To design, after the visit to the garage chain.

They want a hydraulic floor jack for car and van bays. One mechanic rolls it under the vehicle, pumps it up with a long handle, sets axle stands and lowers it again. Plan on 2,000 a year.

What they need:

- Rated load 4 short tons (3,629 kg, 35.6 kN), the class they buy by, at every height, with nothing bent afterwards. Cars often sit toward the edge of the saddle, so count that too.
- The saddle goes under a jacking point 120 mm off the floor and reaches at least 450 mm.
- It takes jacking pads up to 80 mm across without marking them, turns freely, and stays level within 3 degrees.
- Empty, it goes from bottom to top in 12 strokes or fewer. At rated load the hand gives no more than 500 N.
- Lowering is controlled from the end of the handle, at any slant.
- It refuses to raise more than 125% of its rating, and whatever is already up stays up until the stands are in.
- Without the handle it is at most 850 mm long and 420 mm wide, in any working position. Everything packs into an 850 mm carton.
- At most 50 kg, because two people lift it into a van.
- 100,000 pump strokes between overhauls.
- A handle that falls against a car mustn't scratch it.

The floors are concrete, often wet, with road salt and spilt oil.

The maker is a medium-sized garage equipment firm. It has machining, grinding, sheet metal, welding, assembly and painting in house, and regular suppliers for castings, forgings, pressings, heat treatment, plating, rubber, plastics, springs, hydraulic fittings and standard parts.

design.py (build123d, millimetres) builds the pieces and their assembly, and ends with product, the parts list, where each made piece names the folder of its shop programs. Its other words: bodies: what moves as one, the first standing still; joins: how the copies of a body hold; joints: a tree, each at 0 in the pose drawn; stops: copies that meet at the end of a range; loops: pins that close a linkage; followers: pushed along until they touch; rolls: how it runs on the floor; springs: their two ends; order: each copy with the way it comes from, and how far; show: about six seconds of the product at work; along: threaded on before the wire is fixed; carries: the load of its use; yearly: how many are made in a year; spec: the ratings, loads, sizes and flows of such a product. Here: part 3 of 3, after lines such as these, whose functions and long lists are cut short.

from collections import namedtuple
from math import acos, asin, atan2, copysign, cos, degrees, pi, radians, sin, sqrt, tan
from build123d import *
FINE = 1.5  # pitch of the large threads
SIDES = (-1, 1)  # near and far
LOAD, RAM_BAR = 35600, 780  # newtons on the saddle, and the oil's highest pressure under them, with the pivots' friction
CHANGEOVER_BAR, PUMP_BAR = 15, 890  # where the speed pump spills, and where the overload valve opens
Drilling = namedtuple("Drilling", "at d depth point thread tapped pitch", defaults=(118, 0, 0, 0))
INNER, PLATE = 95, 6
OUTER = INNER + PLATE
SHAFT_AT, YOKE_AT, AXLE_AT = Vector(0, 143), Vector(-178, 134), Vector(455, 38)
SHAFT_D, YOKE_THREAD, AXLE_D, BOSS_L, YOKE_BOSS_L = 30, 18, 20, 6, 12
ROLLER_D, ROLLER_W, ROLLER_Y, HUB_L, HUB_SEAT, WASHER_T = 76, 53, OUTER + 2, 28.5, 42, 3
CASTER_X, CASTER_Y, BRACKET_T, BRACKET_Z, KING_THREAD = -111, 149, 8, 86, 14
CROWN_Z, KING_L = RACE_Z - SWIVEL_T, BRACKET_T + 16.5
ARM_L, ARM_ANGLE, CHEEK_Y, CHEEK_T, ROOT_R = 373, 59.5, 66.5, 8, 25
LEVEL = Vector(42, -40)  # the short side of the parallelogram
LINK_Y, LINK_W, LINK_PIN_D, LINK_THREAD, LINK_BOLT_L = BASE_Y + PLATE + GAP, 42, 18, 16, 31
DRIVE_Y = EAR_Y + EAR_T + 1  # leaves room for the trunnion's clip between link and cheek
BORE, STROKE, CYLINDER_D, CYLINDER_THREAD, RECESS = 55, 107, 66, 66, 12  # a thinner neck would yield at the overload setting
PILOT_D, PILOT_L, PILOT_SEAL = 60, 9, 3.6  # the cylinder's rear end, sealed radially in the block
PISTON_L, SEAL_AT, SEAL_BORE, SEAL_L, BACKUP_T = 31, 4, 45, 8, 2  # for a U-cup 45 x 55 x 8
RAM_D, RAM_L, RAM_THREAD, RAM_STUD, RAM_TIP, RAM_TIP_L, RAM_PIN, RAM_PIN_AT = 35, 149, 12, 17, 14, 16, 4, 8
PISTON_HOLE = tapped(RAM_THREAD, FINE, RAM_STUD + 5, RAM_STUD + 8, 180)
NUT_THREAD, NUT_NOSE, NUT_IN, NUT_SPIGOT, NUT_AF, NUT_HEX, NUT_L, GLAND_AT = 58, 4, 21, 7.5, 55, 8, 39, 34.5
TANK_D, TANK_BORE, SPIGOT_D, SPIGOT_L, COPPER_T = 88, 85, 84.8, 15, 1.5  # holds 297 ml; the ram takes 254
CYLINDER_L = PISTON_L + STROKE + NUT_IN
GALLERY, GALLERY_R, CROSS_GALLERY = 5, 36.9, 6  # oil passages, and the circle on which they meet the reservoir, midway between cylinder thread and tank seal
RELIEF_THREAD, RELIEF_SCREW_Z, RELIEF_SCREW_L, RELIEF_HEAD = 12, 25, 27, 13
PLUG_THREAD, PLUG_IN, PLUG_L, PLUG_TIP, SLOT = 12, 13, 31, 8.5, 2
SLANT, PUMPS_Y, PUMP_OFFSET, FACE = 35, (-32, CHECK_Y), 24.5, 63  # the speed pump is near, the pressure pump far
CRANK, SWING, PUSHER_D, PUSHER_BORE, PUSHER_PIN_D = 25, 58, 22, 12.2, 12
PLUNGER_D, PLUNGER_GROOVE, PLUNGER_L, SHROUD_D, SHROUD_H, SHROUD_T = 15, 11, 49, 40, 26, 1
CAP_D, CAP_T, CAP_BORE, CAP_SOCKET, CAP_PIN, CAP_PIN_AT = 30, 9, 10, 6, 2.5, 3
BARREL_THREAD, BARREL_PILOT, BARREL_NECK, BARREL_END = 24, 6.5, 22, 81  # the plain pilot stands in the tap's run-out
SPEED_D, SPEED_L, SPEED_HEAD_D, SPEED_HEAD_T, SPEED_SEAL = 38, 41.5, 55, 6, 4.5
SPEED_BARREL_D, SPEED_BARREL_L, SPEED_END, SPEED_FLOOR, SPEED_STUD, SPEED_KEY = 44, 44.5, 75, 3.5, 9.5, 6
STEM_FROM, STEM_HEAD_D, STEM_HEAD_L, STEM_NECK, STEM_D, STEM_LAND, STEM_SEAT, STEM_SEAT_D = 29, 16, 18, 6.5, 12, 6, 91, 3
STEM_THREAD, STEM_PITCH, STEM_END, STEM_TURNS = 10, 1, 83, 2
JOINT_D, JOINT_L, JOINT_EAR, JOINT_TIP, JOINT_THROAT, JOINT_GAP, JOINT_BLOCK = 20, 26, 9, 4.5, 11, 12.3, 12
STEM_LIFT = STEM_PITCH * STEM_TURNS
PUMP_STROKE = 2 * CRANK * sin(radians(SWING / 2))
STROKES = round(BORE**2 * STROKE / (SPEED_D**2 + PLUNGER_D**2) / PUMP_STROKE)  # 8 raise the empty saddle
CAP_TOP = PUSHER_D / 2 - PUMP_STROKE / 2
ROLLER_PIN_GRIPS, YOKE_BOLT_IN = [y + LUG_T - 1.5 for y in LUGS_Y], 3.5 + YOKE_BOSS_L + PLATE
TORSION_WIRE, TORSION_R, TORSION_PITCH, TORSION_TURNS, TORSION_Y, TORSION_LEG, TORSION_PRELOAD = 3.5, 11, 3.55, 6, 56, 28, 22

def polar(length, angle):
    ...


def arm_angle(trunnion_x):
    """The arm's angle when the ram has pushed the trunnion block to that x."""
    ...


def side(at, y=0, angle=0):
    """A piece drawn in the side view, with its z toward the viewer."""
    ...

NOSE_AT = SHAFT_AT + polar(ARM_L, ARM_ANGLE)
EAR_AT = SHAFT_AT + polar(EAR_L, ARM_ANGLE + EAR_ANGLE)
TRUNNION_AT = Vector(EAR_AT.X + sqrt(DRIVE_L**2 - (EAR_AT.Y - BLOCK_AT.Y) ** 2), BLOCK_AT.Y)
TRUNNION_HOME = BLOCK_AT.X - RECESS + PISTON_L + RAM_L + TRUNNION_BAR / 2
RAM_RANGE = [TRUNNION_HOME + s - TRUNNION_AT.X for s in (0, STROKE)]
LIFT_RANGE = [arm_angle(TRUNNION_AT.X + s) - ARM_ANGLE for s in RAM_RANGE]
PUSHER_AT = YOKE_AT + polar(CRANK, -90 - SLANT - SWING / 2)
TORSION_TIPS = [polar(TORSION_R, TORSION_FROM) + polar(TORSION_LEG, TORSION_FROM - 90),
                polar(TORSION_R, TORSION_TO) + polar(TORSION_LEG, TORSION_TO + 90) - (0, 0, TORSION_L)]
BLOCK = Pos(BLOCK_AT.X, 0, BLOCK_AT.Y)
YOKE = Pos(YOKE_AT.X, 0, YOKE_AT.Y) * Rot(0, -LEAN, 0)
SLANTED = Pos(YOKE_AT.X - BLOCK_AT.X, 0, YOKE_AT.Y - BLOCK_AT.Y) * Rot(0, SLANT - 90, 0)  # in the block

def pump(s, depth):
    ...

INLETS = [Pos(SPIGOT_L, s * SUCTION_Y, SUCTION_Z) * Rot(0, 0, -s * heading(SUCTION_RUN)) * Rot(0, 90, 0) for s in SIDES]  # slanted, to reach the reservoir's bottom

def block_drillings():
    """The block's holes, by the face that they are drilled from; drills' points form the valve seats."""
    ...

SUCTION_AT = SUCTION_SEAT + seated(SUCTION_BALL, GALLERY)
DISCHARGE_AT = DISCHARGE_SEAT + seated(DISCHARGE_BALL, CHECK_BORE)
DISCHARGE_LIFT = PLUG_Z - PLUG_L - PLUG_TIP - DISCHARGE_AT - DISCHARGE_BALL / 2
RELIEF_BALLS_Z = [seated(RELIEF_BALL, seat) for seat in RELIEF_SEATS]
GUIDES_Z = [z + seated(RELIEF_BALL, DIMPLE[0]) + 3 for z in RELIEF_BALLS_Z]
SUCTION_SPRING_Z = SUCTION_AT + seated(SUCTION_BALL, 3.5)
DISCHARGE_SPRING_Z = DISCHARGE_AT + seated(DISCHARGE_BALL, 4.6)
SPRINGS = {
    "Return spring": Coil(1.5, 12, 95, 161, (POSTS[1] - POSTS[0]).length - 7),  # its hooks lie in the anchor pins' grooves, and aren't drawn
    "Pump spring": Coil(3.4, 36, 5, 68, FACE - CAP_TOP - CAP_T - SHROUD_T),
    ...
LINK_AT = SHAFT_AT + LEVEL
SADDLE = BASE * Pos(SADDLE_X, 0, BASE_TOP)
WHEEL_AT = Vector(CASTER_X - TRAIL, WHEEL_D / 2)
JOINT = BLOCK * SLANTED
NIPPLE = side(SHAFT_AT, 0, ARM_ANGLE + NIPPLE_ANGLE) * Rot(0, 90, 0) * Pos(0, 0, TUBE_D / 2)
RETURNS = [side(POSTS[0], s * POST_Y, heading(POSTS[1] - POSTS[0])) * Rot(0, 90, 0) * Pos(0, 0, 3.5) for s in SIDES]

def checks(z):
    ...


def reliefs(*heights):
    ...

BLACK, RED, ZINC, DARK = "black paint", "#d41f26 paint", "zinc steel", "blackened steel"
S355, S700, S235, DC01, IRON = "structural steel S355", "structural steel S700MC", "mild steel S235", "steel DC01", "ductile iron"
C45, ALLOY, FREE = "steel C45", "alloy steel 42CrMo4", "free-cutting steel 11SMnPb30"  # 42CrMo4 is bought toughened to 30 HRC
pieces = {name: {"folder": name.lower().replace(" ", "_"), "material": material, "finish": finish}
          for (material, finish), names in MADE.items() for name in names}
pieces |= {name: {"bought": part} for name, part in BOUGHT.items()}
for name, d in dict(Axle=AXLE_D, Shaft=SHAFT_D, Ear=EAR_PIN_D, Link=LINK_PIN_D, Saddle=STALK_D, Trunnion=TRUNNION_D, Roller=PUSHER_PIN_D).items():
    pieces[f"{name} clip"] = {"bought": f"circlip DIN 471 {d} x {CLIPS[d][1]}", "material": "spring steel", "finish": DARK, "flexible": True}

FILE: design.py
for name, part, material, finish in (
        ("King washer", "spring washer DIN 128 A14", "spring steel", ZINC), ("Link spring washer", "spring washer DIN 127 B16", "spring steel", DARK),
        ("Yoke washer", "spring washer DIN 127 B18", "spring steel", ZINC), ("Block washer", "spring washer DIN 7980 16", "spring steel", DARK),
        ("Pad washer", "washer ISO 7093 M8", S235, DARK),
        ("Upper race", "thrust ball bearing 51105", "bearing steel 100Cr6", "steel"),
        ("Lower race", "thrust ball bearing 51105", "bearing steel 100Cr6", "steel"),
        ("Barrel washer", "copper sealing ring DIN 7603 A 16 x 22", "copper", "copper"),
        ("Plug washer", "copper sealing ring DIN 7603 A 12 x 16", "copper", "copper"),
        ("Speed washer", "copper sealing ring DIN 7603 A 12 x 16", "copper", "copper"),
        ("Piston seal", "polyurethane U-cup 45 x 55 x 8, 95 Shore A", "TPU", "blue plastic"),
        ("Cylinder seal", "polyurethane O-ring 59 x 2.5, 92 Shore A", "TPU", "blue plastic"),
        ("Plunger seal", "polyurethane O-ring 11 x 2.5, 92 Shore A", "TPU", "blue plastic"),
        ("Piston backup ring", "split backup ring 45 x 55 x 2", "PA6-GF30", "black plastic"),
        ("Cylinder backup ring", "split backup ring 60 x 64 x 1.5", "PA6-GF30", "black plastic"),
        ("Plunger backup ring", "split backup ring 11 x 15 x 1.5", "PA6-GF30", "black plastic"),
        ("Ram pin", "spring pin ISO 8752 4 x 40", "spring steel", DARK), ("Cap pin", "spring pin ISO 8752 2.5 x 28", "spring steel", DARK),
        ("Stem pin", "spring pin ISO 8752 2.5 x 16", "spring steel", DARK),
        ("Anchor pin", "grooved spring anchor pin DIN 1469 6 x 25", S235, ZINC), ("Grease nipple", "grease nipple DIN 71412 A M6", FREE, ZINC),
        ("Gallery plug", "taper screw plug DIN 906 M8 x 1", FREE, ZINC),
        ("Strainer", "wire mesh strainer 5 x 6", "stainless steel 304", "steel"), ("Snap button", "domed tube snap button 8 mm", "spring steel", ZINC),
        ("End plug", "ribbed tube plug 25 x 2.5", "LDPE", "black plastic")):
    pieces[name] = {"bought": part, "material": material, "finish": finish}


def thread(d, pitch, start, end, at=Pos(), male=True):
    return {"male": male, "d": d, "pitch": pitch, "from": (at * Pos(0, 0, start)).position, "to": (at * Pos(0, 0, end)).position}


def threads_of(*drillings):
    return [thread(h.thread, h.pitch, 0, -h.tapped, h.at, False) for h in drillings if h.thread]


THREADS = {  # the cylinder's two and the barrels' are shorter than their diameters, as on all thin-walled fittings
    "Side plate near": [thread(YOKE_THREAD, FINE, PLATE, 0, Pos(YOKE_AT), False)],
    "Side plate far": [thread(YOKE_THREAD, FINE, 0, -PLATE, Pos(YOKE_AT), False)],
    "Yoke boss": [thread(YOKE_THREAD, FINE, YOKE_BOSS_L, 0, male=False)],
    "Yoke bolt": [thread(YOKE_THREAD, FINE, -YOKE_BOLT_IN, -FINE)],
    "King bolt": [thread(KING_THREAD, 2, KING_L, BRACKET_T + 1.5)],
    "Link bolt": [thread(LINK_THREAD, 2, LINK_BOLT_L, WASHER_T + PLATE + 1.5)],
    "Cylinder": [thread(CYLINDER_THREAD, FINE, PILOT_L + 1, RECESS + SPIGOT_L + 0.5), thread(NUT_THREAD, FINE, CYLINDER_L, CYLINDER_L - NUT_IN + FINE, male=False)],
    "Tank nut": [thread(NUT_THREAD, FINE, NUT_NOSE, NUT_IN - FINE)],
    "Ram": [thread(RAM_THREAD, FINE, -RAM_STUD, -FINE)],
    "Piston": threads_of(Drilling(Pos(Z=PISTON_L), *PISTON_HOLE)),
    "Valve block": [thread(CYLINDER_THREAD, FINE, SPIGOT_L, PILOT_L + FINE - RECESS, Rot(0, 90, 0), False), *threads_of(*sum(block_drillings().values(), []))],
    "Pump barrel": [thread(BARREL_THREAD, FINE, BARREL_PILOT, BARREL_NECK - FINE)],
    "Speed barrel": [thread(PLUG_THREAD, 1, -SPEED_STUD, -1)],
    "Valve plug": [thread(PLUG_THREAD, 1, -PLUG_IN, -1)],
    "Relief screw": [thread(RELIEF_THREAD, 1, RELIEF_SCREW_L - RELIEF_HEAD, RELIEF_SCREW_L)],
    "Release stem": [thread(STEM_THREAD, STEM_PITCH, -STEM_END, -FACE - STEM_LIFT - STEM_LAND - STEM_PITCH)],
    "Grease nipple": [thread(6, 1, 0, -6)],
    "Gallery plug": [thread(8, 1, 0, -8)]}
for name, threads in THREADS.items():
    pieces[name]["threads"] = threads
pieces["Front roller"]["inside"] = RED  # the tread is bare
pieces["Block bolt"]["finish"] = DARK
for name in ("Piston backup ring", "Cylinder backup ring", "Plunger backup ring", "Snap button"):
    pieces[name]["flexible"] = True

# Bodies, joints and the order of assembly

X, Y, Z = Vector(1, 0, 0), Vector(0, 1, 0), Vector(0, 0, 1)
UP_HANDLE, UP_SLANT = YOKE.z_axis.direction, SLANTED.z_axis.direction
SIDED = [(1, -1, "near"), (2, 1, "far")]


def point(at, y=0):
    return [at.X, y, at.Y]


def thrust(bar, d):
    return bar / 10 * pi * d**2 / 4


def one(names, n=1):
    return [f"{name}-{n}" for name in names.split(", ")]


def two(names):
    return one(names) + one(names, 2)


def joint(name, kind, on, moves, at, axis, **more):
    return {"name": name, "type": kind, "on": on, "moves": moves, "at": at, "axis": axis, **more}


def put(names, way=Z, travel=30, **more):
    return {"put": [names] if isinstance(names, str) else names, "from": way, "travel": travel, **more}


def in_turn(names, way, travel, copies=one):
    return [put(copies(name), way, travel) for name in names.split(", ")]


def each_side(names, travel, outward=1):
    return [put(f"{name}-{n}", Y * s * outward, travel) for name in names.split(", ") for n, s, _ in SIDED]


def two_a_side(name, travel, outward=1):
    return [put([f"{name}-{n}", f"{name}-{n + 2}"], Y * s * outward, travel) for n, s, _ in SIDED]


def group(name, steps, way=Z, travel=200):
    return [{"group": name, "steps": steps}, put("@" + name, way, travel)]


bodies = {
    "frame": [],
    "arm": two("Cheek, Ear spacer, Inner ear") + one("Arm top, Arm tube, Grease nipple"),
    "base": two("Link clip") + one("Saddle base, Saddle web, Saddle rib, Saddle pin, Link pin"),
    "saddle": one("Saddle, Saddle clip, Pad, Pad washer, Pad screw"),
    "ram": two("Trunnion clip") + one("Ram, Piston, Piston seal, Piston backup ring, Trunnion block, Ram pin") + ["Anchor pin-3", "Anchor pin-4"],
    "yoke": two("Roller clip") + one("Yoke, Roller pin, Handle screw"),
    "pump roller": one("Pump roller"),
    "handle": one("Lower handle, Drive socket, Bumper, Upper handle, Grip sleeve, Snap button, End plug") + ["Joint fork-2"],
    "stem": one("Release stem, Stem seal"),
    "lower fork": one("Joint fork, Stem pin"),
    "near plunger": one("Speed plunger, Speed seal"),
    "far plunger": one("Plunger, Plunger seal, Plunger backup ring, Pump cap, Cap pin, Pump shroud"),
    "cross": one("Joint block") + [f"Joint pin-{n}" for n in range(1, 5)]}
# Screws without a spring washer, the relief screws and the ram's stud go in with threadlocker,
# the gallery plugs with sealant, and the pins with moly grease
joins = [
    *[[a, b, "weld"] for a, b in (("Saddle web-1", "Saddle base-1"), ("Saddle rib-1", "Saddle base-1"), ("Drive socket-1", "Lower handle-1"))],  # MIG fillets
    *[[f"Anchor pin-{n}", "Valve block-1" if n < 3 else "Trunnion block-1", "press"] for n in range(1, 5)],
    *[[f"Joint pin-{n}", "Joint block-1", "press"] for n in range(1, 5)],
    *[[f"Cover nut-{n}", "Cover-1", "press"] for n in range(1, 5)],
    ["Pad-1", "Pad washer-1", "overmould"], ["Cap pin-1", "Pump cap-1", "press"], ["Stem pin-1", "Joint fork-1", "press"],
    ["Saddle pin-1", "Saddle base-1", "press"], ["Ram pin-1", "Trunnion block-1", "press"], ["Bumper-1", "Lower handle-1", "press"],
    ["Grip sleeve-1", "Upper handle-1", "press"],
    ["End plug-1", "Upper handle-1", "press"], ["Fill plug-1", "Reservoir-1", "snap"], ["Snap button-1", "Upper handle-1", "snap"]]
joints = [
    joint("lift", "hinge", "frame", "arm", point(SHAFT_AT), -Y, range=LIFT_RANGE, holds_by="load"),  # the oil that the shut valves trap holds it
    joint("level", "hinge", "arm", "base", point(NOSE_AT), Y),
    joint("saddle", "hinge", "base", "saddle", SADDLE.position, Z),
    joint("ram", "slide", "frame", "ram", point(TRUNNION_AT), X, range=RAM_RANGE, holds_by="load"),  # the pumps drive it through the oil
    joint("pump", "hinge", "frame", "yoke", point(YOKE_AT), -Y, range=[0, SWING]),
    joint("pump roller", "hinge", "yoke", "pump roller", point(PUSHER_AT), Y),
    joint("twist", "hinge", "yoke", "handle", point(YOKE_AT), UP_HANDLE, range=[0, 360 * STEM_TURNS], after={"pump": 0}),  # at any slant of the handle
    joint("release", "screw", "frame", "stem", point(YOKE_AT), UP_SLANT, pitch=STEM_PITCH, range=[0, 360 * STEM_TURNS]),
    joint("square", "slide", "stem", "lower fork", point(YOKE_AT), UP_SLANT, range=[-STEM_LIFT, 0]),
    joint("cross", "hinge", "lower fork", "cross", point(YOKE_AT), Y)]
loops = [{"between": ["cross", "handle"], "at": (YOKE * Pos(s * (JOINT_D / 2 - 2), 0, 0)).position, "axis": YOKE.x_axis.direction} for s in SIDES]
tips = [(side(YOKE_AT, TORSION_Y) * Pos(tip)).position for tip in TORSION_TIPS]
springs = [{"copy": "Handle spring-1", "from": ["frame", tips[0]], "to": ["yoke", tips[1]]}]
followers, wheels = [], []


def spring(copy, start, end, at):
    length = SPRINGS[copy[:-2]].fitted
    springs.append({"copy": copy, "from": [start, at.position], "to": [end, (at * Pos(0, 0, length)).position]})


for n, s, hand in SIDED:
    ear, link, drive, plunger = [f"{hand} {name}" for name in ("ear pin", "link", "drive link", "plunger")]
    caster, wheel, roller = [f"{hand} {name}" for name in ("caster", "caster wheel", "roller")]
    suction, discharge, relief = [f"{hand} {name} ball" for name in ("suction", "discharge", "relief")]
    bodies |= {ear: one("Ear pin, Ear clip", n), link: one("Levelling link", n), drive: one("Drive link", n),
               caster: one("Caster fork, Swivel plate, Caster sleeve, Caster rivet, Lower race", n), wheel: one("Caster wheel", n), roller: one("Front roller", n),
               suction: one("Suction ball", n), discharge: one("Discharge ball", n), relief: one("Relief ball, Ball guide", n)}
    joins += [[name, f"Side plate {hand}-1", "weld"] for name in [*one("Doubler, Shaft boss, Yoke boss", n), f"Caster bracket {hand}-1", "Nose plate-1"]]  # MIG fillets
    joins += [[a, b, "weld"] for a in one("Arm top, Arm tube") for b in one("Cheek, Inner ear", n)]
    joins += [[*one(names, n), "weld"] for names in ("Ear spacer, Cheek", "Inner ear, Ear spacer", "Swivel plate, Caster fork")]
    joins += [[f"Strainer-{n}", "Valve block-1", "press"], [f"King bolt-{n}", f"Caster bracket {hand}-1", "press"], [f"Link bolt-{n}", f"Side plate {hand}-1", "press"]]
    joints += [
        joint(ear, "hinge", "arm", ear, point(EAR_AT, s * CHEEK_Y), Y),
        joint(link, "hinge", "frame", link, point(LINK_AT, s * LINK_Y), Y),
        joint(drive, "hinge", "ram", drive, point(TRUNNION_AT, s * DRIVE_Y), Y),
        joint(plunger, "slide", "frame", plunger, (BLOCK * pump(s, FACE)).position, -UP_SLANT, range=[0, PUMP_STROKE]),
        joint(caster, "hinge", "frame", caster, [CASTER_X, s * CASTER_Y, CROWN_Z], Z),
        joint(wheel, "hinge", caster, wheel, point(WHEEL_AT, s * CASTER_Y), Y),
        joint(roller, "hinge", "frame", roller, point(AXLE_AT, s * (OUTER + HUB_L / 2)), Y),
        joint(suction, "slide", "frame", suction, checks(SUCTION_AT)[n - 1].position, Z, range=[0, 1.5], holds_by="load"),
        joint(discharge, "slide", "frame", discharge, checks(DISCHARGE_AT)[n - 1].position, Z, range=[0, DISCHARGE_LIFT], holds_by="load"),
        joint(relief, "slide", "frame", relief, reliefs(*RELIEF_BALLS_Z)[n - 1].position, Z, range=[0, 0.8], holds_by="load")]
    loops += [{"between": [link, "base"], "at": point(NOSE_AT + LEVEL, s * LINK_Y), "axis": Y},
              {"between": [drive, ear], "at": point(EAR_AT, s * DRIVE_Y), "axis": Y}]
    followers += [{"joint": plunger, "between": [("Speed plunger-1", "Pump cap-1")[s > 0], "Pump roller-1"], "toward": -1}]
    wheels += [[roller, f"Front roller-{n}"], [wheel, f"Caster wheel-{n}"]]
    spring(f"Return spring-{n}", "frame", "ram", RETURNS[n - 1])
    spring(("Speed spring-1", "Pump spring-1")[s > 0], plunger, "frame", BLOCK * pump(s, CAP_TOP + (SPEED_HEAD_T, CAP_T + SHROUD_T)[s > 0]) * Rot(180, 0, 0))
    spring(f"Suction spring-{n}", suction, discharge, checks(SUCTION_SPRING_Z)[n - 1])
    spring(f"Discharge spring-{n}", discharge, "frame", checks(DISCHARGE_SPRING_Z)[n - 1])
    spring(("Changeover spring-1", "Overload spring-1")[s > 0], relief, "frame", reliefs(*GUIDES_Z)[n - 1])

frame = [put("Side plate near-1"), *in_turn("Shaft boss, Yoke boss, Caster bracket near", -Y, 20), *in_turn("Doubler, Nose plate, Side plate far", Y, 20),
         put("Doubler-2", -Y, 20), put(one("Shaft boss, Yoke boss", 2) + ["Caster bracket far-1"], Y, 20)]
arm = [put("Arm tube-1"), *[step for n, s, hand in SIDED for step in group(f"{hand} cheek", [
           put(f"Cheek-{n}"), put(f"Ear spacer-{n}", Y * -s), put(f"Inner ear-{n}", Y * -s)], Y * s, 60)],
       put("Arm top-1", polar(1, ARM_ANGLE + 100).rotate(Axis.X, 90), 80), put("Grease nipple-1", NIPPLE.z_axis.direction)]
base = [put("Saddle base-1"), put("Saddle web-1", X, 50), put("Saddle rib-1", -X),
        put("Saddle-1"), put("Saddle clip-1", -Z, 90), *group("pad", [put("Pad washer-1"), put("Pad-1")], Z, 30), put("Pad screw-1")]
trunnion = [put("Trunnion block-1"), put(["Anchor pin-3", "Anchor pin-4"]), *each_side("Drive link, Trunnion clip", 20)]
ram = [put("Ram-1"), *in_turn("Piston, Piston backup ring, Piston seal", -X, 30)]
power_unit = [
    put("Valve block-1"), *[put(f"Strainer-{n}", INLETS[n - 1].z_axis.direction) for n in (1, 2)], put(two("Anchor pin")),
    *each_side("Gallery plug", 20), put("Gallery plug-3", -Z),
    *group("stem", [put("Release stem-1"), put("Stem seal-1", -UP_SLANT, 40)], UP_SLANT, 50),
    put("Keeper-1", SLANTED.x_axis.direction), put(two("Keeper screw"), UP_SLANT, 60),
    *in_turn("Suction ball, Suction spring, Discharge ball, Discharge spring, Plug washer, Valve plug, Relief ball, Ball guide", Z, 75, two),
    *in_turn("Changeover spring, Overload spring", Z, 60),
    *[step for n, s, hand in SIDED for step in group(f"{hand} relief screw", [put(f"Relief screw-{n}"), put(f"Relief seal-{n}", -Z, 10)], Z, 30)],
    *in_turn("Cylinder backup ring, Cylinder seal, Cylinder, Tank seal, Reservoir", X, 180), *group("ram", ram, X),
    *group("tank nut", [put("Tank nut-1"), put("Gland seal-1", X), put("Tank seal-2", -X)], X),  # 300 Nm on it tightens both of the cylinder's threads
    put("Fill plug-1"),
    *in_turn("Barrel washer, Pump barrel, Pump spring, Speed washer, Speed barrel, Speed spring", UP_SLANT, 80),
    *group("near plunger", [put("Speed plunger-1"), put("Speed seal-1", -UP_SLANT)], UP_SLANT, 70),
    *group("far plunger", [put("Plunger-1"), *in_turn("Plunger backup ring, Plunger seal", -UP_SLANT, 30), *in_turn("Pump shroud, Pump cap", UP_SLANT, 40),
                           put("Cap pin-1", SLANTED.x_axis.direction, 40)], UP_SLANT, 70),
    *group("universal joint", [put("Joint block-1"), put("Joint fork-1", -UP_SLANT), put("Joint fork-2", UP_HANDLE),
                               *[put(f"Joint pin-{n + 1}", (YOKE * Rot(0, 0, 90 * n)).x_axis.direction, 15) for n in range(4)]], UP_SLANT, 40),
    put("Stem pin-1", SLANTED.x_axis.direction)]
lift = [*arm, *group("base", base, Z, 80), put("Saddle pin-1", -Y, 150), *group("trunnion", trunnion, -Z, 120),
        *each_side("Ear pin", 40, -1), *each_side("Ear clip", 15), *group("power unit", power_unit, -X, 300), put("Ram pin-1", Z, 45),
        *[{"put": [f"Return spring-{n}"], "path": [Y * -s * 9.5, RETURNS[n - 1].z_axis.direction * 340]} for n, s, _ in SIDED]]
yoke = [put("Yoke-1"), put("Pump roller-1", -UP_HANDLE, 40), put("Roller pin-1", Y, 150), *each_side("Roller clip", 30), put("Handle spring-1", -UP_HANDLE, 60)]
handle = [put("Lower handle-1"), put("Drive socket-1", -UP_HANDLE), put("Bumper-1", UP_HANDLE, 620)]

order = [
    *frame, *each_side("Link washer, Levelling link, Link bolt", 50, -1), *each_side("Link spring washer, Link nut", 30),
    {"group": "lift", "steps": lift}, {"put": ["@lift"], "path": [-45 * X, 520 * Z]},
    put("Arm shaft-1", -Y, 200), *each_side("Shaft clip", 10), put("Link pin-1", -Y, 170), *each_side("Link clip", 10),
    *two_a_side("Block washer", 110), *two_a_side("Block bolt", 110),
    *group("yoke", yoke, UP_HANDLE, 120), *each_side("Yoke washer, Yoke bolt", 50), put("Tie rod-1", (X + Z * 0.2).normalized(), 40), put("Tie rod-2", -X, 50),
    *two_a_side("Tie bolt", 30), put("Front axle-1", -Y, 250), *each_side("Front roller, Axle washer, Axle clip", 50),
    *[step for n, s, hand in SIDED for step in group(f"{hand} caster", [
        put(f"Caster fork-{n}"), put(f"Swivel plate-{n}"), put(f"King bolt-{n}", -Z, 100),
        *group(f"{hand} wheel", [put(f"Caster wheel-{n}"), put(f"Caster sleeve-{n}", Y, 40)], -Z, 60), put(f"Caster rivet-{n}", Y * s, 60),
        put(one("Lower race, Upper race", n), Z, 45), put(f"Race hood-{n}", Z, 45)], -Z, 120)],
    *in_turn("King washer, King nut", Z, 30, two), *group("cover", [put("Cover-1"), *two_a_side("Cover nut", 10, -1)], Z, 30), *two_a_side("Cover screw", 30),
    *group("lower handle", handle, UP_HANDLE, 80), put("Handle screw-1", -YOKE.x_axis.direction),
    *group("upper handle", [put("Upper handle-1"), put("Snap button-1", -UP_HANDLE, 90)], UP_HANDLE, 100),
    put("Grip sleeve-1", UP_HANDLE, 620), put("End plug-1", UP_HANDLE)]

product = {
    "name": "Hydraulic floor jack, 4 ton", "yearly": 2000, "pieces": pieces, "bodies": bodies, "joins": joins, "joints": joints, "loops": loops,
    "followers": followers, "springs": springs, "order": order,
    "stops": [{"joint": name, "at": at, "between": one(pair_of)} for name, at, pair_of in (
        ("lift", LIFT_RANGE[0], "Piston, Valve block"), ("lift", LIFT_RANGE[1], "Piston, Tank nut"),  # at the top, the overload valve takes any further oil
        ("pump", 0, "Yoke, Tie rod"), ("far plunger", PUMP_STROKE, "Pump shroud, Pump barrel"),
        ("release", 0, "Release stem, Valve block"), ("release", 360 * STEM_TURNS, "Release stem, Keeper"),
        ("near discharge ball", DISCHARGE_LIFT, "Discharge ball, Valve plug"))],
    "rolls": {"along": X, "wheels": wheels},
    "carries": [{"on": ["Pad-1"], "newtons": LOAD}],
    "spec": {"size": [1115, 370, 1316], "grams": 54500,
             "work": [{"drive": "ram", "by": "fluid", "out": "lift", "travel": 73, "rated": thrust(PUMP_BAR, BORE),
                       "newtons": LOAD * ARM_L * cos(radians(ARM_ANGLE + LIFT_RANGE[1]))},  # at full lift
                      {"drive": "pump", "by": "arm", "out": "far plunger", "travel": 24, "newtons": thrust(RAM_BAR, PLUNGER_D)}],
             "loads": [{"joint": "pump", "newtons": 400}, {"in": "Cylinder-1", "bar": PUMP_BAR}, {"in": "Pump barrel-1", "bar": PUMP_BAR},
                       {"in": "Speed barrel-1", "bar": CHANGEOVER_BAR}],
             "flows": [{"of": "oil", "bar": RAM_BAR, "in": (JOINT * Pos(Z=-STEM_SEAT - 12)).position, "out": (BLOCK * Pos(SPIGOT_L + 2, 0, -GALLERY_R)).position,
                        "open": {"release": 360 * STEM_TURNS}, "shut": {"release": 0}, "bore": 1.5}]},
    "show": [{"move": {"twist": 180, "pump": 0}, "seconds": 0.4}, {"move": {"lift": LIFT_RANGE[0]}, "seconds": 1},
             {"move": {"twist": 0, "pump": 0}, "seconds": 0.4},
             *[step for k in range(1, STROKES + 1) for step in (
                 {"move": {"pump": SWING, "lift": arm_angle(TRUNNION_HOME + STROKE * k / STROKES) - ARM_ANGLE}, "seconds": 0.35},
                 {"move": {"pump": 0}, "seconds": 0.25})]]}
